**Background**
Inspection crews fly a drone inside steel tanks, where nobody can reach the walls safely. They need wall thickness readings, but rust spoils the echo. The product is a contact inspection arm with a wire brush and an ultrasonic probe, carried by the drone. We need 60 a year.

**Goals**
- In one landing, clean a spot at least as high and wide as the 12.5 mm probe face, then measure on it.
- Press the probe flat on the steel with 3 to 6 N.
- Tell the drone when it touches the wall.
- Let the crew change a worn brush on site with hand tools.

**Constraints**
- The drone pushes with 10 N, and must break free by pulling with 10 N.
- Loads to survive: a 20 N landing on one foot, and a 20 N side knock on the probe.
- Mass: 450 g at most.
- Width: 130 mm at most, leads included.
- The wall stays at least 140 mm ahead of the front mounting screw, to clear the propellers.
- Mount: two M3 screws 48 mm apart, on a line that rises 22° to the rear.
- Supply: the drone's 12 V port, 3 A (about 35 W), with a serial line. The drone can cut the supply.
- The gauge in the drone takes a dual element 5 MHz probe: 12.5 mm face, 15 mm body, two 2 mm coaxial leads with MCX plugs.
- The drone pumps water-based couplant gel at 1 bar, through a Luer taper to ISO 80369-7.
- Rust dust and wet gel are always present.
- Cost aim: €1,200 per arm without the probe, tooling included.

The designer's answer:

Axes: x across the arm, y back from the feet, z up. Swing angles are positive with the nose down.

**What the wall asks**

1. *Forces.* The drone's 10 N must hold the feet on the wall while the probe pushes back. I aim for 4 N at the probe, which leaves 6 N on the feet. The hard cases are 20 N on one foot and 20 N sideways on the probe.

**Two tools, one spot**

2. *A rocker carries both tools.* It turns about x from -11° (measuring) to +38° (end of brushing). The alternative is a cross slide. The fork is 32 mm wide, the brush with its motor 47.5 mm, and the travel 29 mm. With two 15 mm legs that makes 138.5 mm, over the 130 mm limit.

3. *The feet slide, on their own servo.* The legs travel 31 mm along the arm, from 16 mm out to 15 mm in. With the feet out, the probe clears the wall by about 2 mm and the rocker can swing. A link from rocker to legs would save a 23 g servo, but would tie brush depth to swing angle. A worn brush has to be fed further, so the second servo stays.

4. *The clean patch.* From 26° to 38° the brush's line of contact moves from z = 62 to 53 mm. The probe face covers 51.4 to 63.9 mm. The wires must bed in by about 0.1 mm to cover the rest. The brush is 26 mm wide.

**Holding the drone off the wall**

5. *Crank feed.* A 15.5 mm crank and a 32 mm link have dead centres at both ends of the stroke, so a landing with the feet out puts no torque on the servo. At mid-stroke, 10 N × 15.5 mm × 1.12 for the link's slant is 0.17 N m, against 0.2 rated and 1.0 peak.

6. *Leg guide.* The legs ride on an MGN7H ball guide with end wipers. The link pulls about 19 mm to the far side of centre, at z = 57.5. So 20 N on the lower near foot gives 20 × 66.6 mm = 1.3 N m and 20 × 50 mm = 1.0 N m on the block. The usual catalogue rating is about 4.8 N m each way.

7. *Feet.* Four 6 × 3 mm magnets sit behind 1.5 mm of nylon. I estimate 6.6 N in all on bare steel, below the 10 N that the drone can pull.

8. *Contact.* A push button stands 1 mm ahead of the feet and closes after 0.5 mm. The brush stops when it opens.

**Swinging without shaking**

9. *Swing bearing.* A fixed shaft carries two 6 × 12 × 4 mm bearings, 13 mm apart, in the rocker's hub. A 20 N knock at 85 mm puts 20 × 85 / 13 = 130 N on each, about half the static rating. Two screw heads on the servo horn drive a slot in the hub, so the servo's own bearings carry none of this.

10. *Balance.* An extension spring pulls with about 8 N at 18 mm, or 0.14 N m, against an estimated 0.07 N m of weight. The probe's push adds 4 N × 23 mm = 0.09 N m the other way. The swing servo then needs about 0.1 N m at most, of 0.2 rated.

11. *Rocker.* It is a C of 3 mm plate, so the legs' beam can pass through it. Its narrowest strip is 13 mm wide. A side knock twists it with 20 N × 110 mm = 2.2 N m, about 65 MPa in shear, which 6061-T6 stands: it yields at about 140 MPa.

**Brushing at an even pressure**

12. *The head floats.* A rigid brush would dig in with every error of the feed. The head therefore hangs on its own hinge with 6° of float, and the balance spring also presses the brush on the wall, with an estimated 1 to 1.5 N. At 20.5 mm radius and a friction of 0.5 that is 0.015 N m, against 0.02 rated.

13. *Direct drive.* A 2204 outrunner turns the brush at 6,000 rpm without gears that dust could reach. A wall between brush and motor leaves 0.6 mm round the arbor. The threads are left-hand, so drag tightens them. A 2.5 mm pin locks the arbor for a brush change.

**Laying the probe flat**

14. *Give and tilt.* The fork rides on an MGN5C guide that stands square to the wall at -11°. Its spring has 0.5 N/mm and is compressed 5 mm at rest. A reading takes 3 mm more: 8 × 0.5 = 4 N. The cup tilts about x and the wall turns it the last 4°. It has no second tilt axis; the four feet square it the other way.

**Material and process at 60 a year**

15. *Nylon.* Ten pieces with bosses, ducts and hollows are printed in PA12 powder. Moulds at about €3,000 each, spread over one year's 60 arms, would add €50 per piece, or €500 of the €1,200. Printing asks for powder holes in closed hollows, 0.1 to 0.3 mm gaps at fits, and brass inserts for screws that are undone.

16. *Plates.* Arm plate, rocker, servo plate, crank and link are laser cut from 6061-T6, then drilled, tapped or reamed, and anodised. Carbon laminate would be lighter, but it holds no M2 thread, and bonded inserts cost money at every hole. The mass limit leaves little room for the metal.

17. *Other metal.* The cross beam is milled: in nylon it would bend about 1.4 mm under a foot load. Shaft and hinge pin are turned from 303 stainless; hub, arbor, nut, collar, spacer and spools from 6061.

**Bought**
- Two Dynamixel XC330 servos, motor, speed controller, guides, bearings, brush, probe, button, valve and fasteners.

**Leads and hose**
- The brush's lead crosses to the brush head parallel to the swing axis, and the button's lead crosses square to the slide, so their lengths change little.
- The two coaxial leads loop along the near side to a clamp on the plate. The 4 mm gel hose runs on the far side.
- Each board lead is tied outside its notch in the box.

**Order of assembly**
1. Shaft, collar, rail, block and beam go on the arm plate.
2. Brush head, probe head and hub are built apart and joined to the rocker.
3. The rocker slides onto the shaft; one screw holds its bearings.
4. Both legs are screwed on before the servos, because the feed servo then stands behind the far pair of screws.
5. Servo plate, link, balance spring, box, board, leads and lid follow.

**Service**
- The brush comes off with the lock pin and a hexagon key.
- Both servos come away on their plate, after three post screws, the link screw and one plug.

**Check against the brief**
- Clean spot of 12.5 mm: to be tested on rust; the geometry covers it once the wires bed in 0.1 mm.
- Probe force 3 to 6 N: met, 4 N at a reading.
- Flat contact: met about x; about the vertical it depends on all four feet touching.
- Contact signal: met, but one button cannot tell that every foot is down. The near leg needs a second one, which isn't in the model yet, to show that both legs touch.
- Brush change on site: to be tested.
- 10 N push: met, 0.17 of 0.2 N m before friction in the guide and link. The margin is thin; the servo's 1.0 N m peak covers friction during the short stroke.
- Release at 10 N: to be tested; estimate 6.6 N.
- 20 N landing: met with the feet out; about 3 MPa in the leg and 75 MPa at the beam's weakest section, the neck of its tongue, against about 45 MPa for PA12 and 240 MPa for 6061-T6.
- 20 N side knock: to be tested. Rocker and swing bearings hold by calculation; the small probe guide takes 0.7 N m and is the doubtful piece. Its moment rating and the pull on its M2 inserts must be worked out first.
- Mass: not shown. Drawn sizes and listed weights come to about 430 g before leads, and near 450 g with them; the plates must be lightened.
- Width: met, about 115 mm over the button's lead.
- Wall to front screw: met, 159 mm with the feet fully in.
- Mount, gauge and Luer interfaces: met, with two M3 holes 48 mm apart at 22°, a seat for the 15 mm probe, two 2 mm leads with MCX plugs and a 6% Luer taper. Gel flow at 1 bar: to be tested.
- Supply: to be tested. 2 A for the brush, 0.96 A shared by the servos and 0.02 A for the controller make 2.98 A of 3 A, and only while the controller limits the servos. The brush's share must come down to leave a margin.
- Dust and gel: to be tested; the guides have end wipers and the probe rail a roof. The box's notches and the servos aren't sealed; the board needs a coating and the servos a cover.
- Cost: not costed, so open until quotes are added up. Printed nylon, laser-cut plate and bought drives serve it.
- Vibration: I estimate head resonances at 62 and 144 Hz. The brush runs at 100 Hz and passes the first while clear of the wall. To be tested.

design.py (build123d, millimetres) builds the pieces and their assembly, and ends with product, the parts list, where each made piece names the folder of its shop programs. Its other words: bodies: what moves as one, the first standing still; joins: how the copies of a body hold; joints: a tree, each at 0 in the pose drawn; holds_by: the pair that keeps a setting, or hand, or load; stops: copies that meet at the end of a range; loops: pins that close a linkage; springs: their two ends; cables: drawn only; order: each copy with the way it comes from, and how far; show: about six seconds of the product at work; stands: false if it is held, hung or bolted down; mounted: what a wall, door or bench holds; part_of: the larger machine; in_place: wound, tied or threaded where it sits; yearly: how many are made in a year; spec: the ratings, loads, sizes and flows of such a product; drives: what moves each axis; tools: tool points with their payload. Part 1 of 3:

FILE: design.py
"""Ultrasonic thickness arm for an inspection drone.

Four feet stand on the wall. The swing servo turns a rocker that carries a wire brush and a probe, each on its own spring;
the feed servo slides the feet. With the feet out, both tools swing clear of the wall. The feet are drawn in to lay the running
brush on the steel, and go out again; then the probe swings over the clean spot and is set down square on it.
Points are (y, z) in the side view. Most pieces are built with their Z across the arm; positive angles turn the nose down.
"""
import math
import random
from itertools import groupby

from build123d import *


def polar(radius, angle, about=(0, 0)):
    return (about[0] + radius * math.cos(math.radians(angle)), about[1] + radius * math.sin(math.radians(angle)))


def turned(point, angle, about=(0, 0)):
    """A point of a frame that stands at about and is turned by angle."""
    return polar(point[1], angle + 90, polar(point[0], angle, about))


def seen_from(origin, point):
    return (point[0] - origin[0], point[1] - origin[1])


def heading(start, end):
    return math.degrees(math.atan2(end[1] - start[1], end[0] - start[0]))


# Fasteners: blackened stainless A2; every metal thread gets medium threadlocker
PITCH = {2: 0.4, 2.5: 0.45, 3: 0.5, 4: 0.7, 5: 0.8}
CLEAR = {2: 2.4, 2.5: 2.9, 3: 3.4}  # ISO 273 medium
INSERT_D = {2: 3, 2.5: 3.5, 3: 4}
INSERT_L, INSERT_HOLE = 4, 5.5
SHOULDER_D, SHOULDER_THREAD = 4, 4
WASHER_T, NYLON_T, SHIM_T = 0.5, 0.8, 1
CSK_M2 = 4.5  # ISO 10642 head
LEAD_IN, PRINT_GAP = 0.3, 0.3

# Legs
SPAN, LEG_H, FOOT = 110, 90, 15
HEEL, INSTEP = 14, 14.5
LEG_FRONT, LEG_BACK, KNEE_IN, KNEE_OUT = 32, 46, 31, 29.5
SEAT_Y, SEAT_Z = 48.5, 44
LEG_WALL, SOLID_Z, SOLID_Y, POWDER_HOLE = 1.2, (41.5, 45, 60), 39.5, 5  # the legs are hollow but round the tie slot and the inserts
TAB_ROOT, TAB_LEAN, TAB_L, TAB_T = (46.5, 60.5), 22, 14, 3
FAR_TAB_L = 9  # it passes under the swing servo
RIB_PITCH, RIB_R, RIB_START, TAB_HOLE = 2.1, 0.7, 3, 2
TIE_Z, TIE_W, TIE_H, GROOVE_Y = 43.3, 6, 1.2, 36
MAGNET_D, MAGNET_T, MAGNET_SKIN = 6, 3, 1.5  # all four pull 6.6 N on bare steel, so the drone backs off with its 10 N
BOSS_X, BOSS_D, BOSS_Y, BOSS_RISE = -44, 12, 10.5, 15.5
BUTTON_D, BUTTON_PITCH, BUTTON_BUSH, BUTTON_CAP, BUTTON_PROUD = 7, 0.75, 6, 5.5, 1  # M7 x 0.75 barrel
BUTTON_IN, BUTTON_BORE, BUTTON_STROKE = 14, 7.1, 1.5  # it closes at 0.5; it is slid to its depth and clamped
BUTTON_Z, SPARE_Z = LEG_H / 2 + BOSS_RISE, LEG_H / 2 - BOSS_RISE
SLIT_W, SLIT_ANGLE, SLIT_L, JAW_HALF, JAW_W, JAW_SCREW = 1.2, 28, 19, 4.6, 7, (7.3, 8.5)  # the wires are laid in through the boss's slit

# Arm plate: corners are (y, z, radius)
PLATE_T = 3
PLATE_FAR, PLATE_NEAR = -PLATE_T / 2, PLATE_T / 2
PIVOT, SWING = (74, 81), (-11, 38)  # from measuring, which the servo holds against the stop pin, to the end of the brushing sweep
SWEEP_START = 26
PLATE_OUTLINE = [(65.5, 103, 2), (63.5, 77, 8), (66, 63, 3), (97, 63, 2), (97, 52, 2), (62.5, 52, 1), (52.5, 33, 1.5), (70, 27, 55), (102, 31, 6), (107, 41, 5), (122, 41, 6),
                 (142.5, 24.5, 4), (147, 33, 4), (130, 44.5, 4), (109, 85.5, 2), (123, 89.5, 2), (173, 39, 3), (241, 66, 3), (235, 76.5, 2), (218, 81.5, 10), (122.5, 124.5, 4)]
PLATE_WINDOWS = [[(70.5, 96, 1.5), (78, 87, 1.5), (120.5, 99.5, 3), (111, 110.5, 2)],
                 [(123, 109, 3), (145, 86.5, 2), (152, 101.5, 3), (129, 112.5, 3)],
                 [(156.5, 71.5, 5), (173, 54.5, 2), (208, 68.5, 3), (186, 82.5, 5)]]
DRONE_HOLES = [(174, 49), polar(48, 22, (174, 49))]  # M3 clearance, for the drone's payload mount
STOP_R, STOP_ANGLE, STOP_D, STOP_L, STOP_TIGHT, SLOT_W = 19, -29, 3, 8, 0.02, 3.4

# Swing bearing: the shaft is clamped to the plate, and the rocker's hub turns on it in an SMF126ZZ and an SMR126ZZ, 6 x 12 x 4.
# Both sit in one bore of the hub, whose pilot centres it in a recess of the rocker.
# A side knock of 20 N on the probe puts 130 N on each, about half of its static rating
BEARING_BORE, BEARING_D, BEARING_W, BEARING_FLANGE, BEARING_LIP, BEARING_SPLIT, BEARING_SPAN = 6, 12, 4, 13.6, 0.8, 7.8, 13
ROCKER_NEAR = PLATE_FAR - 1.5
ROCKER_FAR = ROCKER_NEAR - PLATE_T
PILOT_D, PILOT_L, PILOT_PLAY, LIP_PLAY, ROCKER_BORE = 15, 1.2, 0.03, 0.05, 11
HOUSING_X, RECESS_DEEP = ROCKER_FAR + PILOT_L, PILOT_L + BEARING_LIP + LIP_PLAY
BEARING_X = [HOUSING_X + BEARING_LIP - BEARING_W - k * BEARING_SPAN for k in (0, 1)]  # their far faces; the first one's flange is shut in between pilot and rocker
BEARING_SEAT, JOURNAL_PLAY = BEARING_D + 0.01, 0.01
SPACER_L, SPACER_D, SPACER_BORE = BEARING_SPAN - BEARING_W, 7.4, 6.1
HOUSING_D, HOUSING_L, HOUSING_DEEP, HOUSING_HOLE, FLANGE_D, FLANGE_T = 15, 20.2, 16.7, 8.2, 24, 2.5
FLANGE_HOLES = [polar(10, a) for a in range(45, 360, 90)]
SHAFT_FOOT_D, SHAFT_FOOT_T, SHAFT_SHORT, SHAFT_CHAMFER = 14, 1, 0.3, 0.5  # both ends stop short, so their screws clamp
SHAFT_X = BEARING_X[1] + SHAFT_SHORT
SHAFT_L = PLATE_NEAR - SHAFT_SHORT - SHAFT_X
SHAFT_SHOULDER, SHAFT_SEAT = BEARING_X[0] + BEARING_W - SHAFT_X, PLATE_FAR - SHAFT_X
SHAFT_ENDS = {"far": (4, 7, 8.5), "near": (3, 7, 8.5)}  # thread, its depth, and the drill's
COLLAR_STEPS = [(12, 2.2), (9, 4.2), (7.5, 6.5)]  # diameter, and height from the plate
COLLAR_L = COLLAR_STEPS[-1][1]

# Servos: two Dynamixel XC330 with the metal horn, on a plate that stands on three posts
SERVO_L, SERVO_W, SERVO_H, SERVO_NOSE = 34, 20, 23, 9.5
HORN_D, HORN_T, HORN_PCD = 16, 3, 12
SERVO_MID = SERVO_L / 2 - SERVO_NOSE
SERVO_HOLES, SERVO_HEAD, SERVO_SCREW_L = [(SERVO_MID + a, b) for a in (-15, 15) for b in (-8, 8)], 3.8, 8
HORN_HOLES = [polar(HORN_PCD / 2, a) for a in range(0, 360, 90)]
DOGS, DOG_SLOT, DOG_DEEP, DOG_WASHER = HORN_HOLES[::2], 3.9, 2.2, 0.3  # two screw heads on the swing horn drive the hub by its slot
FEED_AT = (120.5, 57.5)
SERVOS = [(PIVOT, 0), (FEED_AT, 90)]  # axis, and the way the case lies
POSTS, POST_AF, POST_L, SERVO_PLATE_T = [(88, 35.5), (128, 90), (141, 31.5)], 5, 25, 2
SERVO_FACE = PLATE_FAR - POST_L - SERVO_PLATE_T
HORN_X, SERVO_X = SERVO_FACE + HORN_T, SERVO_FACE - SERVO_H
SERVO_PLATE_OUTLINE = [(63, 69.5, 3), (108.5, 69.5, 4), (108.5, 52, 3), (83, 37, 3), (87, 30.5, 3), (112, 45.5, 3), (127, 45.5, 3), (140, 26, 3), (146.5, 31, 3),
                       (132.5, 51, 3), (131.5, 93.5, 3), (123, 93.5, 3), (118, 88, 3), (105, 88, 3), (100, 92.5, 3), (63, 92.5, 3)]
SERVO_PLATE_WINDOWS = [[(85.5, 76, 2), (100, 76, 2), (100, 85.5, 2), (85.5, 85.5, 2)], [(115.5, 69, 2), (125.5, 69, 2), (125.5, 79, 2), (115.5, 79, 2)]]

# Ball guides with end wipers: MGN7H for the legs, MGN5C for the probe
LEG_GUIDE = dict(rail=(62, 7, 4.8), screws=4, head=(4.2, 2.3), block=(30.8, 17, 8), holes=[(a, b) for a in (-6.5, 6.5) for b in (-6, 6)], tapped=2.6)
PROBE_GUIDE = dict(rail=(22, 5, 3.6), screws=2, head=(3.6, 0.8), block=(16, 12, 6), holes=[(0, -4), (0, 4)], tapped=1.5)
RAIL_PITCH, BLOCK_LIFT = 15, 1.5


def rail_holes(guide, about=(0, 0)):
    return [(about[0] + (k - (guide["screws"] - 1) / 2) * RAIL_PITCH, about[1]) for k in range(guide["screws"])]


# Leg feed: a crank with its dead centres at both ends of the stroke, so a landing with the feet out puts no torque on the servo
CRANK_R, CRANK_HUB, LINK_L, LINK_W, LINK_BORE, FEET_OUT = 15.5, 19, 32, 7, 4, -16
LEG_TRAVEL = [FEET_OUT, FEET_OUT + 2 * CRANK_R]
WRIST = (FEED_AT[0] - CRANK_R - LINK_L - FEET_OUT, FEED_AT[1])
CRANK_SEAT = HORN_X + PLATE_T + SHIM_T
LINK_X = CRANK_SEAT + NYLON_T + 0.1
WRIST_SEAT = LINK_X + PLATE_T + NYLON_T + 0.1
BLOCK_AT = (100, 47)
RAIL_AT = (BLOCK_AT[0] + sum(LEG_TRAVEL) / 2, BLOCK_AT[1])


def crank_angle(feet):
    """Of the feed crank, with the feet drawn in by so much."""
    span = FEED_AT[0] - WRIST[0] - feet
    return 180 - math.degrees(math.acos(max(-1, min(1, (CRANK_R ** 2 + span ** 2 - LINK_L ** 2) / (2 * CRANK_R * span)))))


def feed(feet):
    return crank_angle(feet) - crank_angle(0)


CRANK_ANGLE = crank_angle(0)
CRANK = polar(CRANK_R, CRANK_ANGLE, FEED_AT)
LINK_TURN = [180 - heading(CRANK, WRIST) % 360 - feed(feet) for feet in LEG_TRAVEL]

# Cross beam: it bows back round the guard, which passes it at every swing and feed
BEAM_FACE, BEAM_TOP, BEAM_H, BEAM_Y, BEAM_DEEP, BEAM_CORNER = 46.5, 62, 8, 75.5, 5.5, 3.5
PAD_X, PAD_T, PAD_H, SIDE_ARM_W = (38.5, 53.5), 3, 17.5, 4
LEG_SCREW_X, LEG_SCREW_Z, LEG_PEG, LEG_PEG_D = 50, (48, 56.5), (43, 48), 3
TONGUE_X, TONGUE_T, TONGUE_Y, TONGUE_STEP, TONGUE_HOLE = PLATE_NEAR + LEG_GUIDE["block"][2], 4, (85, 110), (90, 56), 8
TONGUE_H, LUG_X, LUG_T = BEAM_TOP - BLOCK_AT[1] + LEG_GUIDE["block"][1] / 2, WRIST_SEAT + SHIM_T, 5

# Brush and guard
BRUSH_AT, BRUSH_D, BRUSH_W, BRUSH_BORE = (25.5, 85), 41, 26, 10
SIDE_PLATE_D, DISH = 19.5, 2
GUARD_R, GUARD_WALL, GUARD_FAR, GUARD_NEAR, GUARD_OPEN, GUARD_BLEND = 24.5, 2, -16.5, 17, (69, 209), 5
BARREL_R, BARREL_BORE, BARREL_FAR, BARREL_JOINT, TONGUE_ARC = 17.5, 16, -34.5, -19.5, (108, 199)
SKIRT_R, SKIRT_WALL, MOUNT_FLOOR, EAR_D, EAR_T = 18.2, 1.6, 2.5, 7, 4
EARS = [polar(22, a) for a in (10, -50)]
WIRE_ANGLE = 58
PLATE_GROOVE = (23.3, (-90, -54))  # room for the plate's edge at the end of the sweep
LOCK_X, LOCK_D, LOCK_DEEP, LOCK_ANGLE, LOCK_RIB = -15.2, 2.6, 4, 190, 3.1  # a 2.5 pin, laid in the guard's channel, holds the arbor while the brush is changed
MOTOR_D, MOTOR_L, MOTOR_BASE, MOTOR_SHAFT = 28, 14, 4, 10  # 2204 outrunner
MOTOR_HOLES = [(8, 0), (-8, 0), (0, 9.5), (0, -9.5)]  # M3, 16 x 19 pattern
MOTOR_X = BARREL_FAR + MOUNT_FLOOR
ARBOR_X = MOTOR_X + MOTOR_L
ARBOR_FLANGE, ARBOR_L, ARBOR_PLAY = 16, 28, 0.05
ARBOR_SHOULDER = -BRUSH_W / 2 - ARBOR_X
STUD_D, STUD_CORE, STUD_L, STUD_END, ARBOR_TAP = 5, 4.2, 25, 27, 12  # M5 left-hand on motor, arbor, stud and nut, so the drag tightens them
NUT_D, NUT_T = 16.5, 5
NUT_X = BRUSH_W / 2 - DISH
SHELF_Z, WEB_BACK = 99.5, 63
ESC_AT, ESC_SIZE, TAPE_SIZE = (-16, 57), (11, 20, 4), (9, 16, 1)  # at (x, y) on the guard's shelf

# Brush float: the head hangs on a hinge of its own, and the balance spring presses the running brush on the wall with 1 to 1.5 N.
# The wires run upward at the wall, so their drag eases that push and stays under 0.017 N m.
# The head's modes are 62 and 144 Hz: the motor passes the first clear of the wall, and runs midway between them
HINGE_AT, FLOAT, BRUSHING = (57.5, 93), 6, 2.5  # degrees of float, and of it in use
HINGE_D, HINGE_L, HINGE_FOOT, HINGE_BORE, HINGE_PLAY, HINGE_BOSS = 5, 16.5, (9, 1), 3.1, 0.04, 11
BUSH_D, BUSH_TIGHT, BUSH_L, BUSH_FLANGE, BUSH_LIP, BUSH_END_PLAY = 6, 0.04, 4, 10, 0.5, 0.25  # in a reamed hole, with play at each end of the printed boss
HINGE_NEAR, HINGE_FAR = ROCKER_FAR - HINGE_FOOT[1] - BUSH_END_PLAY - BUSH_LIP, ROCKER_FAR - HINGE_L + BUSH_END_PLAY + BUSH_LIP
SPOOL_LUG_R, SPOOL_LUG_FAR, NOSE_R, NOSE_ANGLE = 3.8, -10, 2, -12


def swung(point, angle, about=PIVOT):
    return turned(seen_from(about, point), angle, about)


def brush_reach(swing, give=0):
    """How far the feet are drawn in when the brush lies on the wall."""
    return swung(swung(BRUSH_AT, give, HINGE_AT), swing)[0] - BRUSH_D / 2


# Balance spring
SPOOL_FRONT, SPOOL_REAR = (53.5, 102), (99, 96)
SPOOL_D, SPOOL_L, SPOOL_WAIST, SPOOL_GROOVE, SPOOL_GROOVE_AT, SPOOL_BORE = 6, 5.2, 4, 1.5, 3.5, 2.6
SPRING_X = PLATE_NEAR + SPOOL_GROOVE_AT

# Probe cup, about the trunnions
GIMBAL, CUP_ANGLE, TILT = (-1.5, 42.5), 15, (-25, 0)
CUP_R, CUP_FACE, CUP_BACK = 10.5, -5.5, 13.5
PROBE_TIP, PROBE_D, PROBE_STEP, PROBE_BACK, PROBE_PROUD = 12.5, 15, -2.5, 12, 0.5
TRUNNION_D, TRUNNION_HALF = 9, 12.5
PIN_D, PIN_L, PIN_PILOT = 2.5, 8, 2.1  # ISO 2342 M2.5 x 8
GEL_AT, GEL_LEAN, GEL_RAKE, GEL_BOSS_L, GEL_BOSS_D, GEL_BORE, NOZZLE_RAMP = (-0.5, 11), 70, 16, 5.5, 6.5, 2, 20
BARB_L, SLEEVE_L, SLEEVE_LIP = 7.5, 5.5, 0.5
HORN_AT, HORN_HALF = (2, -18), 3.5
GRUB_X, GRUB_SEAT = 8, 11.8
LEAD_ANGLE, LEAD_X = 45, (-0.5, 1.7)
PEG_R, PEG_D = 8, 4

# Probe fork, about the trunnions. It rides on a ball guide at the end of the rocker, square to the wall when it measures.
FORK_ANGLE, FORK_HALF, PRONG_H, FORK_FRONT, FORK_BACK, FORK_H, FORK_CORNER, THROAT_R, PRONG_BLEND = -10, 16, 7, 11, 20, 21, 5, 17, 3
ANCHOR, ANCHOR_LUG, ANCHOR_X, HOOK_X, TILT_SCREW_X = (17.5, 27), (2, 6.5), 12.5, 10.3, 14.5
SLIDE_ANGLE, GIVE, PRESSED = -SWING[0], 5, 3  # the guide's travel, and how much of it a reading takes
# along and across the guide, from the trunnions
PROBE_BLOCK_AT, PROBE_RAIL_AT, BLOCK_SINK = (26, -24), (23.5, -24), 0.3
FORK_STOP = (PROBE_RAIL_AT[0] + PROBE_GUIDE["rail"][0] / 2 + GIVE + STOP_D / 2, PROBE_RAIL_AT[1])
TAIL_X, TAIL_END, TAIL_HALF, ROOF_T = ROCKER_FAR - PROBE_GUIDE["block"][2], FORK_STOP[0] + STOP_D / 2 + 2.5, 3.8, 1.2
SPRING_V, SPRING_SEATS, SPRING_PEG, SPRING_PEG_D, SEAT_HALF = -13, (17.5, 32.5), 4, 3.5, 3.2
SEAT_SCREWS, SEAT_FOOT_T, ROCKER_TIP = [(33.5, -20), (33.5, -25)], 2.5, (21, -16.5, -31.5)


def on_guide(point):
    return turned(point, SLIDE_ANGLE, GIMBAL)


PROBE_REACH = swung(GIMBAL, SWING[0])[0] + CUP_FACE - PROBE_PROUD  # how far the feet are drawn in when the probe lies on the wall

# Rocker: a C round the beam's way
STOP_PIN = polar(STOP_R, STOP_ANGLE, PIVOT)
REST_NOSE = (SPOOL_FRONT[0] + SPOOL_LUG_R + NOSE_R, SPOOL_FRONT[1])  # the brush head rests on this one and floats to the other
FLOAT_NOSE = swung(polar(GUARD_R + NOSE_R, NOSE_ANGLE, BRUSH_AT), FLOAT, HINGE_AT)
ROCKER_OUTLINE = [(*on_guide((37, ROCKER_TIP[1])), 2), (*on_guide(ROCKER_TIP[:2]), 1.5), (*on_guide(ROCKER_TIP[::2]), 3),
                  (42, 18, 8), (74, 3, 45), (106, 12, 35),
                  (120, 38, 20), (115.5, 58, 30), (115.5, 78, 10), (79, 94, 14), (62, 97.5, 4), (52.5, 97, 4), (54, 79, 2), (68, 66.5, 12), (102.5, 69, 2), (102.5, 31, 5),
                  (78, 25, 55), (55, 31, 20), (43, 31.5, 5)]
ROCKER_HOLE, ROCKER_HOLE_D = (60.5, 22), 2.5

# Electronics box and board
BOX_OUTLINE = [(113, 94, 3), (132, 94, 4), (135.5, 82, 8), (173, 82, 3), (173, 100.5, 4), (134, 118, 4), (113, 111, 5)]
BOX_WALL, LID_T, BOARD_RISE, BOARD_T, BOARD_GAP = 1.2, 1.2, 6, 1, 0.7
BOX_SCREWS = [(114, 115.5), (165.5, 99.5)]
BOX_RELIEF, RELIEF_DEEP = [(109, 105), (109, 85), (125, 85)], PLATE_FAR - ROCKER_FAR + 1  # the rocker passes under this corner
BOARD_HOLES, PILLAR_AF, PILLAR_L, PILLAR_STUD, PILLAR_TAP = [(134, 111), (166.5, 88.5)], 4, 15, 5, 6
BOX_DEEP = BOARD_RISE + BOARD_T + PILLAR_L
BOARD_X = PLATE_FAR - BOARD_RISE - BOARD_T
BOARD_HOLE_D, XH_PITCH, PLUG_H = 2.7, 2.5, 9.8
SOCKETS = {"supply": ((159, 96), 90, 4), "servo": ((127, 99.5), 0, 3), "brush": ((125, 106.5), 0, 3), "button": ((138, 100), 90, 2)}  # JST XH: place, angle, ways
CABLE_DEEP, LEAD_D, FINGER_L, FINGER_T, TIE_T, TIE_BAND = 2.6, 3, 6.5, 2, 0.8, 2.5  # each lead is tied to a hooked finger outside its notch
CABLE_X = PLATE_FAR - BOX_DEEP + CABLE_DEEP
FRONT_NOTCHES, REAR_NOTCH, NOTCH_W = {"servo": 97.5, "button": 102.5, "brush": 107.5}, 95, 3.2
CLAMP_AT, CLAMP_D, CLAMP_H = (159.5, 89), 18, 8.5
CLAMP_SCREWS, CLAMP_GRIP, CLAMP_PAD, CLAMP_SQUEEZE = [(0, 4.8), (0, -4.8)], 5.3, (10, 2, 2), 0.5
COAX_D, HOSE_D = 2, 4

ON_BASE = (Align.CENTER, Align.CENTER, Align.MIN)
UNDER = (Align.CENTER, Align.CENTER, Align.MAX)


def rounded_outline(corners, origin=(0, 0)):
    """A polygon with its own radius at each corner."""
    with BuildSketch() as outline:
        with BuildLine():
            FilletPolyline(*(seen_from(origin, c) for c in corners), radius=[c[2] for c in corners], close=True)
        make_face()
    return outline.sketch


def sector(start, end, radius=60):
    with BuildSketch() as wedge:
        Polygon((0, 0), *(polar(radius, start + (end - start) * k / 4) for k in range(5)), align=None)
    return wedge.sketch


def level(z):
    return Plane.XY.offset(z)


# ---------------------------------------------------------------- plates

def plate_holes():
    """Centre and size of each tapped or reamed hole of the arm plate, from the pivot."""
    tapped = [*((p, 2) for p in rail_holes(LEG_GUIDE, RAIL_AT)), (SPOOL_REAR, 2.5), *((turned(p, 0, CLAMP_AT), 2.5) for p in CLAMP_SCREWS), *((p, 3) for p in POSTS)]
    return {"tapped": [(seen_from(PIVOT, p), d) for p, d in tapped], "reamed": [((0, 0), BEARING_BORE)]}


def plate_profile():
    slack = math.degrees((SLOT_W - STOP_D) / 2 / STOP_R)
    post = seen_from(PIVOT, SPOOL_REAR)
    with BuildSketch() as profile:
        add(rounded_outline(PLATE_OUTLINE, PIVOT))
        for window in PLATE_WINDOWS:
            add(rounded_outline(window, PIVOT), mode=Mode.SUBTRACT)
        with Locations(post):
            Circle(SPOOL_D / 2 + 1)
        fillet(profile.vertices().sort_by_distance((post[0] + 1, post[1] - 4, 0))[:2], 1.5)
        SlotArc(Edge.make_circle(STOP_R, start_angle=STOP_ANGLE + SWING[0] + slack, end_angle=STOP_ANGLE + SWING[1] - slack), SLOT_W, mode=Mode.SUBTRACT)
        with Locations(*(seen_from(PIVOT, p) for p in DRONE_HOLES + BOX_SCREWS)):
            Circle(CLEAR[3] / 2, mode=Mode.SUBTRACT)
    return profile.sketch


def drilled_plate(profile, holes, thickness=PLATE_T):
    """A cut plate with its tapped, reamed, plain and countersunk holes; the last are (centre, head, depth of the head's top)."""
    with BuildPart() as plate:
        extrude(profile, thickness)
        for centre, d in (hole for kind in ("tapped", "reamed", "plain") for hole in holes.get(kind, [])):
            with Locations(centre):
                Hole(d / 2)
        for centre, head, sink in holes.get("countersunk", []):
            with Locations((*centre, thickness)):
                CounterSinkHole(CLEAR[2] / 2, head / 2 + sink, counter_sink_angle=90)
    return plate.part


def make_arm_plate():
    return drilled_plate(plate_profile(), plate_holes())


def rocker_holes():
    tapped = [(HINGE_AT, 3), *((on_guide(p), 2) for p in SEAT_SCREWS)]
    reamed = [(STOP_PIN, STOP_D - STOP_TIGHT), (on_guide(FORK_STOP), STOP_D - STOP_TIGHT)]
    block = [seen_from(PIVOT, on_guide(turned(p, 0, PROBE_BLOCK_AT))) for p in PROBE_GUIDE["holes"]]
    return {"tapped": [(seen_from(PIVOT, p), d) for p, d in tapped], "reamed": [(seen_from(PIVOT, p), d) for p, d in reamed],
            "plain": [(seen_from(PIVOT, ROCKER_HOLE), ROCKER_HOLE_D)],
            "countersunk": [*((p, CSK_M2, 0) for p in FLANGE_HOLES), *((p, CSK_M2, BLOCK_SINK) for p in block)]}


def rocker_profile():
    with BuildSketch() as profile:
        add(rounded_outline(ROCKER_OUTLINE, PIVOT))
        for nose, way in ((REST_NOSE, -70), (FLOAT_NOSE, 20)):
            SlotCenterPoint(seen_from(PIVOT, polar(4, way, nose)), seen_from(PIVOT, nose), 2 * NOSE_R)
        Circle(ROCKER_BORE / 2, mode=Mode.SUBTRACT)
    return profile.sketch


def make_rocker():
    with BuildPart() as rocker:
        add(drilled_plate(rocker_profile(), rocker_holes()))
        Cylinder(PILOT_D / 2, RECESS_DEEP, align=ON_BASE, mode=Mode.SUBTRACT)  # recess for the hub's pilot
    return rocker.part


def servo_plate_holes():
    return {"countersunk": [(seen_from(PIVOT, turned(p, angle, axis)), SERVO_HEAD, 0) for axis, angle in SERVOS for p in SERVO_HOLES]}


def servo_plate_profile():
    with BuildSketch() as profile:
        add(rounded_outline(SERVO_PLATE_OUTLINE, PIVOT))
        for window in SERVO_PLATE_WINDOWS:
            add(rounded_outline(window, PIVOT), mode=Mode.SUBTRACT)
        with Locations(*(seen_from(PIVOT, axis) for axis, _ in SERVOS)):
            Circle(HORN_D / 2 + PRINT_GAP, mode=Mode.SUBTRACT)
        with Locations(*(seen_from(PIVOT, p) for p in POSTS)):
            Circle(CLEAR[3] / 2, mode=Mode.SUBTRACT)
    return profile.sketch


def make_servo_plate():
    return drilled_plate(servo_plate_profile(), servo_plate_holes(), SERVO_PLATE_T)


def crank_holes():
    return {"tapped": [((CRANK_R, 0), 3)], "countersunk": [(p, CSK_M2, 0) for p in HORN_HOLES]}


def crank_profile():
    with BuildSketch() as profile:
        Circle(CRANK_HUB / 2)
        SlotCenterPoint((CRANK_R / 2, 0), (CRANK_R, 0), LINK_W + 1)
        fillet(profile.vertices().sort_by_distance((CRANK_HUB / 2, 0, 0))[:2], 2)
    return profile.sketch


def make_crank():
    return drilled_plate(crank_profile(), crank_holes())


def link_holes():
    return {"reamed": [((x, 0), LINK_BORE) for x in (0, LINK_L)]}


def link_profile():
    with BuildSketch() as profile:
        SlotCenterPoint((LINK_L / 2, 0), (LINK_L, 0), LINK_W)
    return profile.sketch


def make_link():
    return drilled_plate(link_profile(), link_holes())


# ---------------------------------------------------------------- legs and beam

def leg_profile():
    lower = [(LEG_FRONT, KNEE_IN), (INSTEP, FOOT), (0, FOOT), (0, 0), (HEEL, 0), (LEG_BACK, KNEE_OUT)]
    with BuildSketch() as profile:
        Polygon(*lower, *((y, LEG_H - z) for y, z in reversed(lower)), align=None)
    return profile.sketch


def leg_rooms():
    """The two hollows of a leg, each with two powder holes in its back."""
    slope = heading((HEEL, 0), (LEG_BACK, KNEE_OUT))
    with BuildPart() as rooms:
        with BuildSketch():
            add(leg_profile())
            offset(amount=-LEG_WALL)
            Rectangle(MAGNET_SKIN + MAGNET_T + LEG_WALL, LEG_H, align=Align.MIN, mode=Mode.SUBTRACT)
            for front, top in zip((0, SOLID_Y), SOLID_Z[1:]):
                with Locations((front, SOLID_Z[0])):
                    Rectangle(LEG_BACK, top - SOLID_Z[0], align=Align.MIN, mode=Mode.SUBTRACT)
        extrude(amount=FOOT / 2 - LEG_WALL, both=True)
        for heel, way in (((HEEL, 0), 1), ((HEEL, LEG_H), -1)):
            with Locations(*(Plane((*polar(run, way * slope, heel), 0), z_dir=(*polar(1, way * (slope + 90)), 0)) for run in (6, 32))):
                Cylinder(POWDER_HOLE / 2, 2 * LEG_WALL + 1)
    return rooms.part


def leg_body(outer, tab):
    """The C of a leg, about its middle plane. outer: the side (1 or -1) that faces away from the arm."""
    across = lambda x: outer * (x - (SPAN - FOOT) / 2)
    with BuildPart() as leg:
        extrude(leg_profile(), FOOT / 2, both=True)
        fillet([e for e in leg.edges() if e.center().X < LEG_BACK - 1], 0.6)
        # seat for the beam, and the ribbed grip with its eye
        with BuildSketch():
            with Locations((LEG_BACK - 1, SEAT_Z)):
                Rectangle(SEAT_Y - LEG_BACK + 1, TAB_ROOT[1] - SEAT_Z, align=Align.MIN)
            with Locations(Location(TAB_ROOT, -TAB_LEAN)):
                with Locations((0, -2)):
                    Rectangle(TAB_T, tab + 2, align=(Align.MAX, Align.MIN))
                with Locations(*((-TAB_T, tab - 1 - k * RIB_PITCH) for k in range(round((tab - RIB_START) / RIB_PITCH)))):
                    Circle(RIB_R)
        extrude(amount=FOOT / 2, both=True)
        with Locations(Plane((*polar(tab - 2, 90 - TAB_LEAN, TAB_ROOT), -outer), z_dir=(*polar(1, -TAB_LEAN), 0))):
            Cylinder(TAB_HOLE / 2, 3 * TAB_T, mode=Mode.SUBTRACT)
        # slot and groove for a cable tie
        with Locations((LEG_FRONT - 1, TIE_Z, 0)):
            Box(LEG_BACK - LEG_FRONT + 2, TIE_H, TIE_W, align=(Align.MIN, Align.CENTER, Align.CENTER), mode=Mode.SUBTRACT)
        with Locations((GROOVE_Y, TIE_Z, outer * FOOT / 2)):
            Box(FOOT, TIE_H, 2, align=(Align.MIN, Align.CENTER, Align.CENTER), mode=Mode.SUBTRACT)
        # magnet pockets, open from below
        with BuildSketch(Plane.YZ.offset(MAGNET_SKIN)):
            with Locations((FOOT / 2, 0), (LEG_H - FOOT / 2, 0)):
                Circle(MAGNET_D / 2 + 0.1)
                Rectangle(FOOT / 2 + 1, MAGNET_D + 0.2, align=(Align.MAX, Align.CENTER))
        extrude(amount=MAGNET_T + 0.2, mode=Mode.SUBTRACT)
        # recess, peg and insert holes for the beam
        with Locations((BEAM_FACE, BEAM_TOP + PRINT_GAP, across(PAD_X[1] + 0.2 - FOOT / 2))):
            Box(PAD_T, BEAM_TOP + PRINT_GAP - SEAT_Z, FOOT, align=(Align.MIN, Align.MAX, Align.CENTER), mode=Mode.SUBTRACT)
        with Locations(Plane((BEAM_FACE, LEG_PEG[1], across(LEG_PEG[0])), z_dir=(1, 0, 0))):
            Cylinder(LEG_PEG_D / 2 - 0.1, PAD_T - 1, align=ON_BASE)
        with Locations(*(Plane((BEAM_FACE, z, across(LEG_SCREW_X)), z_dir=(1, 0, 0)) for z in LEG_SCREW_Z)):
            Cylinder(INSERT_D[3] / 2, INSERT_HOLE, align=UNDER, mode=Mode.SUBTRACT)
    return leg.part


def make_near_leg():
    with BuildPart() as leg:
        add(leg_body(1, TAB_L))
        add(leg_rooms(), mode=Mode.SUBTRACT)
    return leg.part


BOSS_ACROSS = BOSS_X + (SPAN - FOOT) / 2
SLIT = Location(Plane((BOSS_Y, BUTTON_Z, BOSS_ACROSS), x_dir=(0, *polar(-1, 90 - SLIT_ANGLE)), z_dir=(1, 0, 0)))  # X runs out through the slit, Z back
JAW_HEAD, JAW_INSERT = (SLIT * Pos(JAW_SCREW[0], side * JAW_HALF, JAW_SCREW[1]) * Rot(-90 * side, 0, 0) for side in (1, -1))


def make_far_leg():
    with BuildPart() as leg:
        add(leg_body(-1, FAR_TAB_L))
        with BuildSketch(Plane.YZ.offset(BOSS_Y)):
            with Locations((BUTTON_Z, BOSS_ACROSS), (SPARE_Z, BOSS_ACROSS)):
                Circle(BOSS_D / 2)
        extrude(amount=LEG_FRONT + 2 - BOSS_Y)
        add(leg_rooms(), mode=Mode.SUBTRACT)
        with Locations(Plane((BOSS_Y, SPARE_Z, BOSS_ACROSS), z_dir=(-1, 0, 0))):
            CounterSinkHole(INSERT_D[3] / 2, INSERT_D[3] / 2 + 0.5, INSERT_HOLE + 1, 90)
        # jaws, slit and wire hole of the button's clamp
        with Locations(SLIT * Pos(0, 0, JAW_SCREW[1])):
            Box(JAW_SCREW[0] + JAW_W / 2, 2 * JAW_HALF, JAW_W, align=(Align.MIN, Align.CENTER, Align.CENTER))
        with Locations(SLIT):
            Box(BOSS_D, SLIT_W, SLIT_L, align=(Align.MIN, Align.CENTER, Align.MIN), mode=Mode.SUBTRACT)
        with Locations(SLIT * Pos(0, 0, SLIT_L) * Rot(0, 90, 0)):
            Cylinder(1.5, BOSS_D, align=ON_BASE, mode=Mode.SUBTRACT)
        with Locations(JAW_HEAD):
            Cylinder(CLEAR[2.5] / 2, JAW_HALF, align=UNDER, mode=Mode.SUBTRACT)
        with Locations(JAW_INSERT):
            Cylinder(INSERT_D[2.5] / 2, JAW_HALF, align=UNDER, mode=Mode.SUBTRACT)
        with Locations(Plane((BOSS_Y, BUTTON_Z, BOSS_ACROSS), z_dir=(-1, 0, 0))):
            CounterSinkHole(BUTTON_BORE / 2, BUTTON_BORE / 2 + LEAD_IN, SLIT_L + 2, 90)
    return leg.part


def beam_levels():
    """The beam from above, about the middle between its pads: the outline of bar, pads and tongue, each with its depth."""
    inner, outer, arm, back = *PAD_X, PAD_X[0] + SIDE_ARM_W, BEAM_Y + BEAM_DEEP
    pad, tongue, lug, edge = BEAM_FACE + PAD_T, TONGUE_X + TONGUE_T, WRIST[0] + LINK_W / 2, 0.5
    bar = rounded_outline([(inner, BEAM_FACE, edge), (outer, BEAM_FACE, edge), (outer, pad, edge), (arm, pad, BEAM_CORNER), (arm, 61, 8), (23, back, 8),
                           (tongue, back, 6), (tongue, TONGUE_Y[1], edge), (TONGUE_X, TONGUE_Y[1], edge), (TONGUE_X, back, BEAM_CORNER),
                           (LUG_X + LUG_T, back, BEAM_CORNER), (LUG_X + LUG_T, lug, edge), (LUG_X, lug, edge), (LUG_X, back, BEAM_CORNER),
                           (-arm, back, 11), (-arm, pad, BEAM_CORNER), (-outer, pad, edge), (-outer, BEAM_FACE, edge), (-inner, BEAM_FACE, edge),
                           (-inner, BEAM_Y, 6), (21, BEAM_Y, 5), (inner, 57.5, 5)], (0, BEAM_FACE))
    with BuildSketch() as pads:
        with Locations(*((side * (inner + outer) / 2, PAD_T / 2) for side in (-1, 1))):
            RectangleRounded(outer - inner, PAD_T, edge)
    with BuildSketch() as blade:
        with Locations((TONGUE_X, TONGUE_Y[0] - BEAM_FACE)):
            RectangleRounded(TONGUE_T, TONGUE_Y[1] - TONGUE_Y[0], edge, align=Align.MIN)
    return [(bar, BEAM_H), (pads.sketch, PAD_H), (blade.sketch, TONGUE_H)]


def beam_holes():
    """Mouth, way in, size and length of each hole; the last one is tapped."""
    at = lambda x, y, z: (x, y - BEAM_FACE, z - BEAM_TOP)
    pad = [*(((LEG_SCREW_X, z), CLEAR[3]) for z in LEG_SCREW_Z), (LEG_PEG, LEG_PEG_D)]
    tongue = [*((turned(p, 0, BLOCK_AT), CLEAR[2]) for p in LEG_GUIDE["holes"]), (BLOCK_AT, TONGUE_HOLE)]
    return [*((at(side * x, BEAM_FACE, z), (0, 1, 0), d, PAD_T) for (x, z), d in pad for side in (-1, 1)),
            *((at(TONGUE_X + TONGUE_T, *p), (-1, 0, 0), d, TONGUE_T) for p, d in tongue), (at(LUG_X, *WRIST), (1, 0, 0), 3, LUG_T)]


def make_cross_beam():
    with BuildPart() as beam:
        for outline, depth in beam_levels():
            extrude(outline, depth, dir=(0, 0, -1))
        with Locations((TONGUE_X, TONGUE_STEP[0] - BEAM_FACE, TONGUE_STEP[1] - BEAM_TOP)):
            Box(4 * TONGUE_T, TONGUE_Y[1], BEAM_H, align=(Align.CENTER, Align.MIN, Align.MIN), mode=Mode.SUBTRACT)
        for mouth, way, d, length in beam_holes():
            with Locations(Plane(mouth, z_dir=way)):
                Cylinder(d / 2, length + 1, align=ON_BASE, mode=Mode.SUBTRACT)
    return beam.part


# ---------------------------------------------------------------- swing joint

def make_bearing_housing():
    """The rocker's hub, from the end of its pilot."""
    with BuildPart() as housing:
        Cylinder((PILOT_D - PILOT_PLAY) / 2, PILOT_L, align=ON_BASE)
        with Locations(level(PILOT_L)):
            Cylinder(FLANGE_D / 2, FLANGE_T, align=ON_BASE)
            Cylinder(HOUSING_D / 2, HOUSING_L - PILOT_L, align=ON_BASE)
        rims = housing.edges().filter_by(GeomType.CIRCLE).sort_by(Axis.Z)
        chamfer([rims[0], rims[-1]], LEAD_IN)
        Hole(HOUSING_HOLE / 2)
        Cylinder(BEARING_SEAT / 2, HOUSING_DEEP, align=ON_BASE, mode=Mode.SUBTRACT)
        Cone(BEARING_SEAT / 2 + LEAD_IN, BEARING_SEAT / 2, LEAD_IN, align=ON_BASE, mode=Mode.SUBTRACT)
        with Locations(level(HOUSING_L)):
            Box(2 * HOUSING_D, DOG_SLOT, DOG_DEEP, align=UNDER, mode=Mode.SUBTRACT)
        with Locations(*FLANGE_HOLES):
            Hole(1)
    return housing.part


def make_swing_shaft():
    with BuildPart() as shaft:
        Cylinder((BEARING_BORE - JOURNAL_PLAY) / 2, SHAFT_L, align=ON_BASE)
        chamfer(shaft.edges().filter_by(GeomType.CIRCLE), LEAD_IN)
        with Locations(level(SHAFT_SEAT)):
            Cylinder(SHAFT_FOOT_D / 2, SHAFT_FOOT_T, align=UNDER)
            Cylinder(SPACER_D / 2, SHAFT_SEAT - SHAFT_SHOULDER, align=UNDER)
        for end, (d, tapped, drilled) in zip((-Plane.XY, level(SHAFT_L)), SHAFT_ENDS.values()):
            with Locations(end):
                CounterBoreHole((d - PITCH[d]) / 2, d / 2, tapped, drilled)
    return shaft.part


def make_bearing_spacer():
    with BuildPart() as spacer:
        Cylinder(SPACER_D / 2, SPACER_L, align=ON_BASE)
        Hole(SPACER_BORE / 2)
    return spacer.part


def make_collar():
    with BuildPart() as collar:
        for d, high in COLLAR_STEPS:
            Cylinder(d / 2, high, align=ON_BASE)
            chamfer(collar.edges().sort_by(Axis.Z)[-1], LEAD_IN)
        Hole(CLEAR[3] / 2)
    return collar.part


def make_spring_spool():
    with BuildPart() as spool:
        Cylinder(SPOOL_D / 2, SPOOL_L, align=ON_BASE)
        with BuildSketch(level(SPOOL_GROOVE_AT)):
            Circle(SPOOL_D)
            Circle(SPOOL_WAIST / 2, mode=Mode.SUBTRACT)
        extrude(amount=SPOOL_GROOVE / 2, both=True, mode=Mode.SUBTRACT)
        Hole(SPOOL_BORE / 2)
    return spool.part


# ---------------------------------------------------------------- brush head

def make_hinge_pin():
    with BuildPart() as pin:
        Cylinder(HINGE_FOOT[0] / 2, HINGE_FOOT[1], align=ON_BASE)
        Cylinder(HINGE_D / 2, HINGE_L, align=ON_BASE)
        chamfer(pin.edges().sort_by(Axis.Z)[-1], LEAD_IN)
        Hole(HINGE_BORE / 2)
    return pin.part


def make_brush_guard():
    hinge_at, spool = seen_from(BRUSH_AT, HINGE_AT), seen_from(BRUSH_AT, SPOOL_FRONT)
    floor = GUARD_FAR + MOUNT_FLOOR
    with BuildPart() as guard:
        with BuildSketch(level(GUARD_FAR)):
            Circle(GUARD_R)
            add(sector(*GUARD_OPEN), mode=Mode.SUBTRACT)
        extrude(amount=GUARD_NEAR - GUARD_FAR)
        with Locations(level(floor)):
            Cylinder(GUARD_R - GUARD_WALL, GUARD_NEAR - floor, align=ON_BASE, mode=Mode.SUBTRACT)
        chamfer(guard.edges().filter_by(GeomType.LINE).group_by(Axis.Z)[-1], 3)
        chamfer(guard.edges().filter_by(GeomType.CIRCLE).group_by(Axis.Z)[0], 2)
        # web from the barrel to the hinge boss, and the lug for the balance spring
        with BuildSketch(level(BARREL_JOINT)):
            add(rounded_outline([(32, SHELF_Z, 1), (38, 76, 1), (47, 76, 1), (WEB_BACK, 89, 5), (WEB_BACK, SHELF_Z, 1)], BRUSH_AT))
        extrude(amount=HINGE_NEAR - BARREL_JOINT)
        with Locations((*hinge_at, HINGE_FAR)):
            Cylinder(HINGE_BOSS / 2, BARREL_JOINT - HINGE_FAR + 1, align=ON_BASE)
        with BuildSketch(level(SPOOL_LUG_FAR)):
            SlotCenterPoint(polar(6, heading(spool, (0, 0)), spool), spool, 2 * SPOOL_LUG_R)
        extrude(amount=PLATE_NEAR - SPOOL_LUG_FAR)
        with Locations(level(floor)):
            Cylinder(GUARD_R - GUARD_WALL, GUARD_NEAR - floor, align=ON_BASE, mode=Mode.SUBTRACT)
        with Locations(hinge_at):
            Hole(BUSH_D / 2)
        with Locations((*spool, PLATE_NEAR)):
            Cylinder(INSERT_D[2.5] / 2, INSERT_HOLE, align=UNDER, mode=Mode.SUBTRACT)
        with BuildSketch():
            add(sector(*PLATE_GROOVE[1], GUARD_R + 1))
            Circle(PLATE_GROOVE[0], mode=Mode.SUBTRACT)
        extrude(amount=PLATE_NEAR + 1, both=True, mode=Mode.SUBTRACT)
        # the lips blend into the barrel, whose tongue closes the front of the motor mount
        with BuildSketch(level(GUARD_FAR)) as wall:
            Circle(GUARD_R - GUARD_WALL)
            add(sector(*GUARD_OPEN), mode=Mode.SUBTRACT)
            Circle(BARREL_R)
            fillet(wall.vertices().sort_by_distance((0, 0, 0))[:2], GUARD_BLEND)
        extrude(amount=MOUNT_FLOOR)
        with Locations(level(BARREL_JOINT)):
            Cylinder(BARREL_R, floor - BARREL_JOINT, align=ON_BASE)
            with Locations(*EARS):
                Cylinder(EAR_D / 2, floor - BARREL_JOINT, align=ON_BASE)
                Cylinder(INSERT_D[2.5] / 2, floor - BARREL_JOINT - 0.9, align=ON_BASE, mode=Mode.SUBTRACT)
        with BuildSketch(level(BARREL_FAR)):
            Circle(BARREL_R)
            add(sector(*TONGUE_ARC), mode=Mode.INTERSECT)
        extrude(amount=BARREL_JOINT - BARREL_FAR)
        with Locations(level(BARREL_FAR)):
            Cylinder(BARREL_BORE, GUARD_FAR - BARREL_FAR, align=ON_BASE, mode=Mode.SUBTRACT)
        with Locations(level(floor)):
            Cylinder(BARREL_BORE, 1, align=UNDER, mode=Mode.SUBTRACT)
        with Locations(Rot(0, 0, LOCK_ANGLE)):  # rib, flush with the floor and clear of the brush, and channel for the lock pin
            with Locations((0, 0, floor)):
                Box(BARREL_BORE + 0.5, 3 * LOCK_D, LOCK_RIB, align=(Align.MIN, Align.CENTER, Align.MAX))
            with Locations((0, 0, LOCK_X - LOCK_D / 2)):
                Box(GUARD_R, LOCK_D, 2 * LOCK_D, align=(Align.MIN, Align.CENTER, Align.MIN), mode=Mode.SUBTRACT)
        Hole(ARBOR_FLANGE / 2 + 0.6)  # this wall keeps the dust from the motor
    return guard.part


def make_motor_mount():
    joint = BARREL_JOINT - BARREL_FAR
    with BuildPart() as mount:
        with BuildSketch():
            Circle(SKIRT_R)
            add(sector(TONGUE_ARC[0] - 1.5, TONGUE_ARC[1] + 1.5), mode=Mode.SUBTRACT)
        extrude(amount=joint)
        Cylinder(BARREL_BORE - 0.15, joint + 2, align=ON_BASE)  # spigot
        chamfer(mount.edges().sort_by(Axis.Z)[-1], LEAD_IN)
        with BuildSketch(level(joint)):
            for ear in EARS:
                SlotCenterPoint((0.9 * ear[0], 0.9 * ear[1]), ear, EAR_D)
            with Locations(*EARS):
                Circle(CLEAR[2.5] / 2, mode=Mode.SUBTRACT)
        extrude(amount=-EAR_T)
        with Locations(level(MOUNT_FLOOR)):
            Cylinder(MOTOR_D / 2 + 0.7, joint, align=ON_BASE, mode=Mode.SUBTRACT)
        with Locations(*MOTOR_HOLES):
            Hole(CLEAR[3] / 2)
        # air round the motor, room for the shaft's clip, vents, and the way out for the wires
        with BuildSketch(level(MOUNT_FLOOR)):
            Circle(SKIRT_R - SKIRT_WALL)
            add(sector(TONGUE_ARC[0] - 8, TONGUE_ARC[1] + 8), mode=Mode.SUBTRACT)
        extrude(amount=joint - MOUNT_FLOOR - SKIRT_WALL, mode=Mode.SUBTRACT)
        Hole(3.5)
        with PolarLocations(11, 4, 45):
            Hole(2.25)
        with Locations(Plane((*polar(MOTOR_D / 2, WIRE_ANGLE), MOUNT_FLOOR + 2.5), z_dir=(*polar(1, WIRE_ANGLE), 0))):
            Cylinder(2.4, 8, align=ON_BASE, mode=Mode.SUBTRACT)
    return mount.part


def make_arbor():
    with BuildPart() as arbor:
        Cylinder(ARBOR_FLANGE / 2, ARBOR_SHOULDER, align=ON_BASE)
        Cylinder((BRUSH_BORE - ARBOR_PLAY) / 2, ARBOR_L, align=ON_BASE)
        chamfer(arbor.edges().sort_by(Axis.Z)[-1], SHAFT_CHAMFER)
        Hole(STUD_CORE / 2)
        with Locations((0, 0, 0), (0, 0, ARBOR_L - ARBOR_TAP)):
            Cylinder(STUD_D / 2, ARBOR_TAP, align=ON_BASE, mode=Mode.SUBTRACT)
        with Locations(*(Plane((side * ARBOR_FLANGE / 2, 0, LOCK_X - ARBOR_X), z_dir=(side, 0, 0)) for side in (-1, 1))):  # opposed, for balance
            Cylinder(LOCK_D / 2, LOCK_DEEP, align=UNDER, mode=Mode.SUBTRACT)
    return arbor.part


def make_brush_nut():
    with BuildPart() as nut:  # left-hand, locked on the stud; the two are tightened to 1 N m against the lock pin
        Cylinder(NUT_D / 2, NUT_T, align=ON_BASE)
        chamfer(nut.edges().filter_by(GeomType.CIRCLE), LEAD_IN)
        Hole(STUD_D / 2)
    return nut.part


# ---------------------------------------------------------------- probe head

GEL_PORT = Pos(*GEL_AT) * Rot(-90 - GEL_LEAN, GEL_RAKE, 0)  # Z runs out along the gel inlet
GRUB_PORT = Pos(GRUB_X, -GRUB_SEAT) * Rot(90, 0, 0)


def make_probe_cup():
    touch = math.degrees(math.asin((PRONG_H + PEG_D) / 2 / PEG_R))
    fork = FORK_ANGLE - CUP_ANGLE
    with BuildPart() as cup:
        with BuildSketch(Plane.YZ.offset(CUP_FACE)):
            Circle(CUP_R)
        extrude(amount=CUP_BACK - CUP_FACE)
        fillet(cup.edges().sort_by(Axis.X)[-1], 1.8)
        Cylinder(TRUNNION_D / 2, 2 * TRUNNION_HALF)
        # gel nozzle and its inlet
        with BuildSketch(Plane.YZ.offset(CUP_FACE)):
            SlotCenterPoint((GEL_AT[1] - 1, 0), (GEL_AT[1], 0), 5)
        extrude(amount=GEL_AT[0] - CUP_FACE)
        with Locations(Pos(CUP_FACE, CUP_R) * Rot(0, 0, -NOZZLE_RAMP)):
            Box(2, 5, 6, align=(Align.MAX, Align.MIN, Align.CENTER), mode=Mode.SUBTRACT)
        with Locations(GEL_PORT * Pos(0, 0, -2.5)):
            Cone(GEL_BORE, GEL_BOSS_D / 2, 2.5, align=ON_BASE)
        with Locations(GEL_PORT):
            Cylinder(GEL_BOSS_D / 2, GEL_BOSS_L, align=ON_BASE)
        # horn for the tilt spring
        with BuildSketch():
            Polygon((CUP_FACE, -8), (CUP_FACE, -CUP_R - 1.5), polar(HORN_HALF - 0.1, 215, HORN_AT), polar(HORN_HALF - 0.1, 0, HORN_AT), (HORN_AT[0] + HORN_HALF - 0.1, -8), align=None)
            with Locations(HORN_AT):
                Circle(HORN_HALF)
                Circle(INSERT_D[3] / 2, mode=Mode.SUBTRACT)
        extrude(amount=HORN_HALF, both=True)
        # webs with pegs that meet the far prong at both ends of the tilt
        for peg in (polar(PEG_R, fork - touch - TILT[1]), polar(PEG_R, fork + touch - TILT[0])):
            with BuildSketch():
                SlotCenterPoint((peg[0] / 2, peg[1] / 2), peg, PEG_D + 0.4)
            extrude(amount=PRINT_GAP - TRUNNION_HALF)
            with Locations(peg):
                Cylinder(PEG_D / 2, FORK_HALF - 1, align=UNDER)
        with Locations(GRUB_PORT):
            Cylinder(3.5, INSERT_L, align=UNDER)
            Cylinder(INSERT_D[3] / 2, INSERT_HOLE, align=UNDER, mode=Mode.SUBTRACT)
        with Locations(Plane.YZ.offset(CUP_BACK)):
            CounterBoreHole(PROBE_TIP / 2 + 0.1, PROBE_D / 2 + 0.1, CUP_BACK - PROBE_STEP)
            Cone(PROBE_D / 2, PROBE_D / 2 + 0.4, 0.4, align=UNDER, mode=Mode.SUBTRACT)
        # gel passage from the barb to the nozzle above the probe
        with Locations(GEL_PORT * Pos(0, 0, GEL_BOSS_L)):
            Cylinder(INSERT_D[3] / 2, INSERT_L + 0.5, align=UNDER, mode=Mode.SUBTRACT)
            Cylinder(GEL_BORE / 2 + 0.2, GEL_BOSS_L + 1.2, align=UNDER, mode=Mode.SUBTRACT)
        with BuildSketch(Plane.YZ.offset(CUP_FACE)):
            with Locations((GEL_AT[1], 0)):
                Circle(GEL_BORE / 2)
        extrude(amount=GEL_AT[0] - CUP_FACE, mode=Mode.SUBTRACT)
        Hole(PIN_PILOT / 2)  # the pivot screws form their own thread
        with Locations(Rot(LEAD_ANGLE, 0, 0) * Pos(LEAD_X[0] - 1.5, 0)):  # slot for the probe's leads
            Box(2 * CUP_BACK, COAX_D + 0.8, CUP_R + 1, align=(Align.MIN, Align.CENTER, Align.MIN), mode=Mode.SUBTRACT)
    return cup.part


def in_fork(point):
    return turned(seen_from(GIMBAL, point), -FORK_ANGLE)

def fork_tail():
    """Along the guide: the seat of the rail with its dust roof, the hook behind the stop pin, and the seat of the contact spring."""
    low, high, front = PROBE_RAIL_AT[1] - TAIL_HALF, PROBE_RAIL_AT[1] + TAIL_HALF, PROBE_RAIL_AT[0] - PROBE_GUIDE["rail"][0] / 2
    roof, roof_end = PROBE_BLOCK_AT[1] + PROBE_GUIDE["block"][1] / 2 + 0.5, PROBE_BLOCK_AT[0] + PROBE_GUIDE["block"][0] / 2 + 1
    with BuildPart() as tail:
        with BuildSketch(level(TAIL_X)):
            add(rounded_outline([(9.5, -8, 1), (front, low, 3), (TAIL_END, low, 1), (TAIL_END, high, 1), (roof_end, roof + ROOF_T + 0.5, 1), (18, -3, 1)]))
            with Locations(*rail_holes(PROBE_GUIDE, PROBE_RAIL_AT)):
                Circle(INSERT_D[2] / 2, mode=Mode.SUBTRACT)
        extrude(amount=-FORK_HALF - TAIL_X)
        with Locations((front, roof, TAIL_X)):
            Box(roof_end - front, ROOF_T, ROCKER_FAR - 0.5 - TAIL_X, align=Align.MIN)
        with Locations((TAIL_END, PROBE_RAIL_AT[1], TAIL_X)):
            Box(TAIL_END - FORK_STOP[0] - STOP_D / 2, 2 * TAIL_HALF - 2, 4.5, align=(Align.MAX, Align.CENTER, Align.MIN))
    with BuildPart() as seat:
        with Locations(Plane((SPRING_SEATS[0], SPRING_V, 0), z_dir=(1, 0, 0))):
            Cylinder(SEAT_HALF, 3.5, align=UNDER)
            Cone(SPRING_PEG_D / 2, SPRING_PEG_D / 2 - LEAD_IN, SPRING_PEG, align=ON_BASE)
    return [tail.part, seat.part]


def make_spring_seat():
    """Along the guide."""
    middle, foot_w = (SEAT_SCREWS[0][0], (SEAT_SCREWS[1][1] - 3 + SPRING_V) / 2), 6
    with BuildPart() as seat:
        with BuildSketch(level(ROCKER_NEAR)):
            with Locations(middle):
                RectangleRounded(foot_w, 2 * (SPRING_V - middle[1]), 1)
            with Locations((middle[0], SPRING_V - SEAT_HALF - 1)):
                Rectangle(foot_w, 2 * SEAT_HALF, align=(Align.MAX, Align.MIN), mode=Mode.SUBTRACT)
            with Locations(*SEAT_SCREWS):
                Circle(CLEAR[2] / 2, mode=Mode.SUBTRACT)
        extrude(amount=SEAT_FOOT_T)
        with Locations((SPRING_SEATS[1], SPRING_V - 0.5, 0)):
            Box(middle[0] + foot_w / 2 - SPRING_SEATS[1], 2 * SEAT_HALF + 1, -2 * ROCKER_NEAR, align=(Align.MIN, Align.CENTER, Align.CENTER))
        with Locations(Plane((SPRING_SEATS[1], SPRING_V, 0), z_dir=(-1, 0, 0))):
            Cone(SPRING_PEG_D / 2, SPRING_PEG_D / 2 - LEAD_IN, SPRING_PEG, align=ON_BASE)
    return seat.part


def make_probe_fork():
    inner = TRUNNION_HALF + PRINT_GAP
    with BuildPart() as fork:
        with BuildSketch(level(inner), level(-FORK_HALF)):
            SlotCenterPoint((FORK_FRONT / 2 + 1, 0), (0, 0), PRONG_H)
        extrude(amount=FORK_HALF - inner)
        rims = fork.edges().group_by(Axis.Z)
        fillet(rims[0] + rims[-1], 1)
        with BuildSketch(Plane.YZ.offset(FORK_FRONT)) as back:
            Rectangle(FORK_H, 2 * FORK_HALF)
            chamfer(back.vertices(), FORK_CORNER)
        extrude(amount=FORK_BACK - FORK_FRONT)
        with BuildSketch(level(inner), level(1 - FORK_HALF)):  # the prongs blend into the block
            with Locations((FORK_FRONT, 0)):
                Rectangle(2 * PRONG_BLEND, PRONG_H + 2 * PRONG_BLEND)
            with Locations(*((FORK_FRONT - PRONG_BLEND, side * (PRONG_H / 2 + PRONG_BLEND)) for side in (-1, 1))):
                Circle(PRONG_BLEND, mode=Mode.SUBTRACT)
        extrude(amount=FORK_HALF - 1 - inner)
        Cylinder(THROAT_R, 2 * CUP_R + 1, mode=Mode.SUBTRACT)
        Hole((PIN_D + PRINT_GAP) / 2)  # for the pivot screws' plain shanks
        add(fork_tail(), rotation=(0, 0, SLIDE_ANGLE - FORK_ANGLE))
        with BuildSketch(level(ANCHOR_LUG[0])):  # lug for the tilt spring's anchor
            SlotCenterPoint(in_fork((ANCHOR[0] - 0.5, ANCHOR[1] + 2)), in_fork(ANCHOR), 6)
            with Locations(in_fork(ANCHOR)):
                Circle(INSERT_D[2] / 2, mode=Mode.SUBTRACT)
        extrude(amount=ANCHOR_LUG[1] - ANCHOR_LUG[0])
    return fork.part


# ---------------------------------------------------------------- electronics

def box_profile(inset=0):
    """The box's outline about its first screw, drawn in by inset."""
    with BuildSketch() as profile:
        add(rounded_outline(BOX_OUTLINE, BOX_SCREWS[0]))
        if inset:
            offset(amount=-inset)
    return profile.sketch


def in_box(point):
    return seen_from(BOX_SCREWS[0], point)


def relief_profile(grown=0):
    with BuildSketch() as profile:
        Polygon(*map(in_box, BOX_RELIEF), align=None)
        if grown:
            offset(amount=grown)
    return profile.sketch


def notch(name):
    """Where a lead leaves the box, and whether forward (-1) or backward (1)."""
    return ((BOX_OUTLINE[3][0], REAR_NOTCH), 1) if name == "supply" else ((BOX_OUTLINE[0][0], FRONT_NOTCHES[name]), -1)


def make_box():
    with BuildPart() as box:
        extrude(box_profile(), -BOX_DEEP)
        extrude(level(-BOX_WALL) * box_profile(BOX_WALL), -BOX_DEEP, mode=Mode.SUBTRACT)
        with BuildSketch():  # step over the rocker
            add(box_profile())
            add(relief_profile(BOX_WALL), mode=Mode.INTERSECT)
        extrude(amount=-RELIEF_DEEP - BOX_WALL)
        extrude(relief_profile(), -RELIEF_DEEP, mode=Mode.SUBTRACT)
        with BuildSketch():
            SlotCenterPoint((1.5, -2), (0, 0), 8)
            add(box_profile(BOX_WALL / 2), mode=Mode.SUBTRACT)
            with Locations(in_box(BOX_SCREWS[1])):
                Circle(3.9)
        extrude(amount=-INSERT_L - 0.5)
        with Locations(*map(in_box, BOX_SCREWS)):
            Cylinder(INSERT_D[3] / 2, INSERT_HOLE, align=UNDER, mode=Mode.SUBTRACT)
        with Locations(*map(in_box, BOARD_HOLES)):
            Cylinder(3.5, BOARD_RISE, align=UNDER)
            with Locations((0, 0, -BOARD_RISE)):
                Cylinder(INSERT_D[2.5] / 2, INSERT_L + 1, align=ON_BASE, mode=Mode.SUBTRACT)
        with Locations(*((*in_box(notch(name)[0]), -BOX_DEEP) for name in SOCKETS)):
            Box(4 * BOX_WALL, NOTCH_W, 2 * CABLE_DEEP + NOTCH_W, mode=Mode.SUBTRACT)
        for (y, z), out in map(notch, SOCKETS):
            with Locations((*in_box((y + out * (FINGER_L - 1) / 2, z)), CABLE_DEEP + NOTCH_W / 2 - BOX_DEEP)):
                Box(FINGER_L + 1, LEAD_D, FINGER_T, align=ON_BASE)
                with Locations((out * (FINGER_L - 0.5) / 2, 0)):
                    Box(1.5, LEAD_D, FINGER_T + 1, align=ON_BASE)
    return box.part
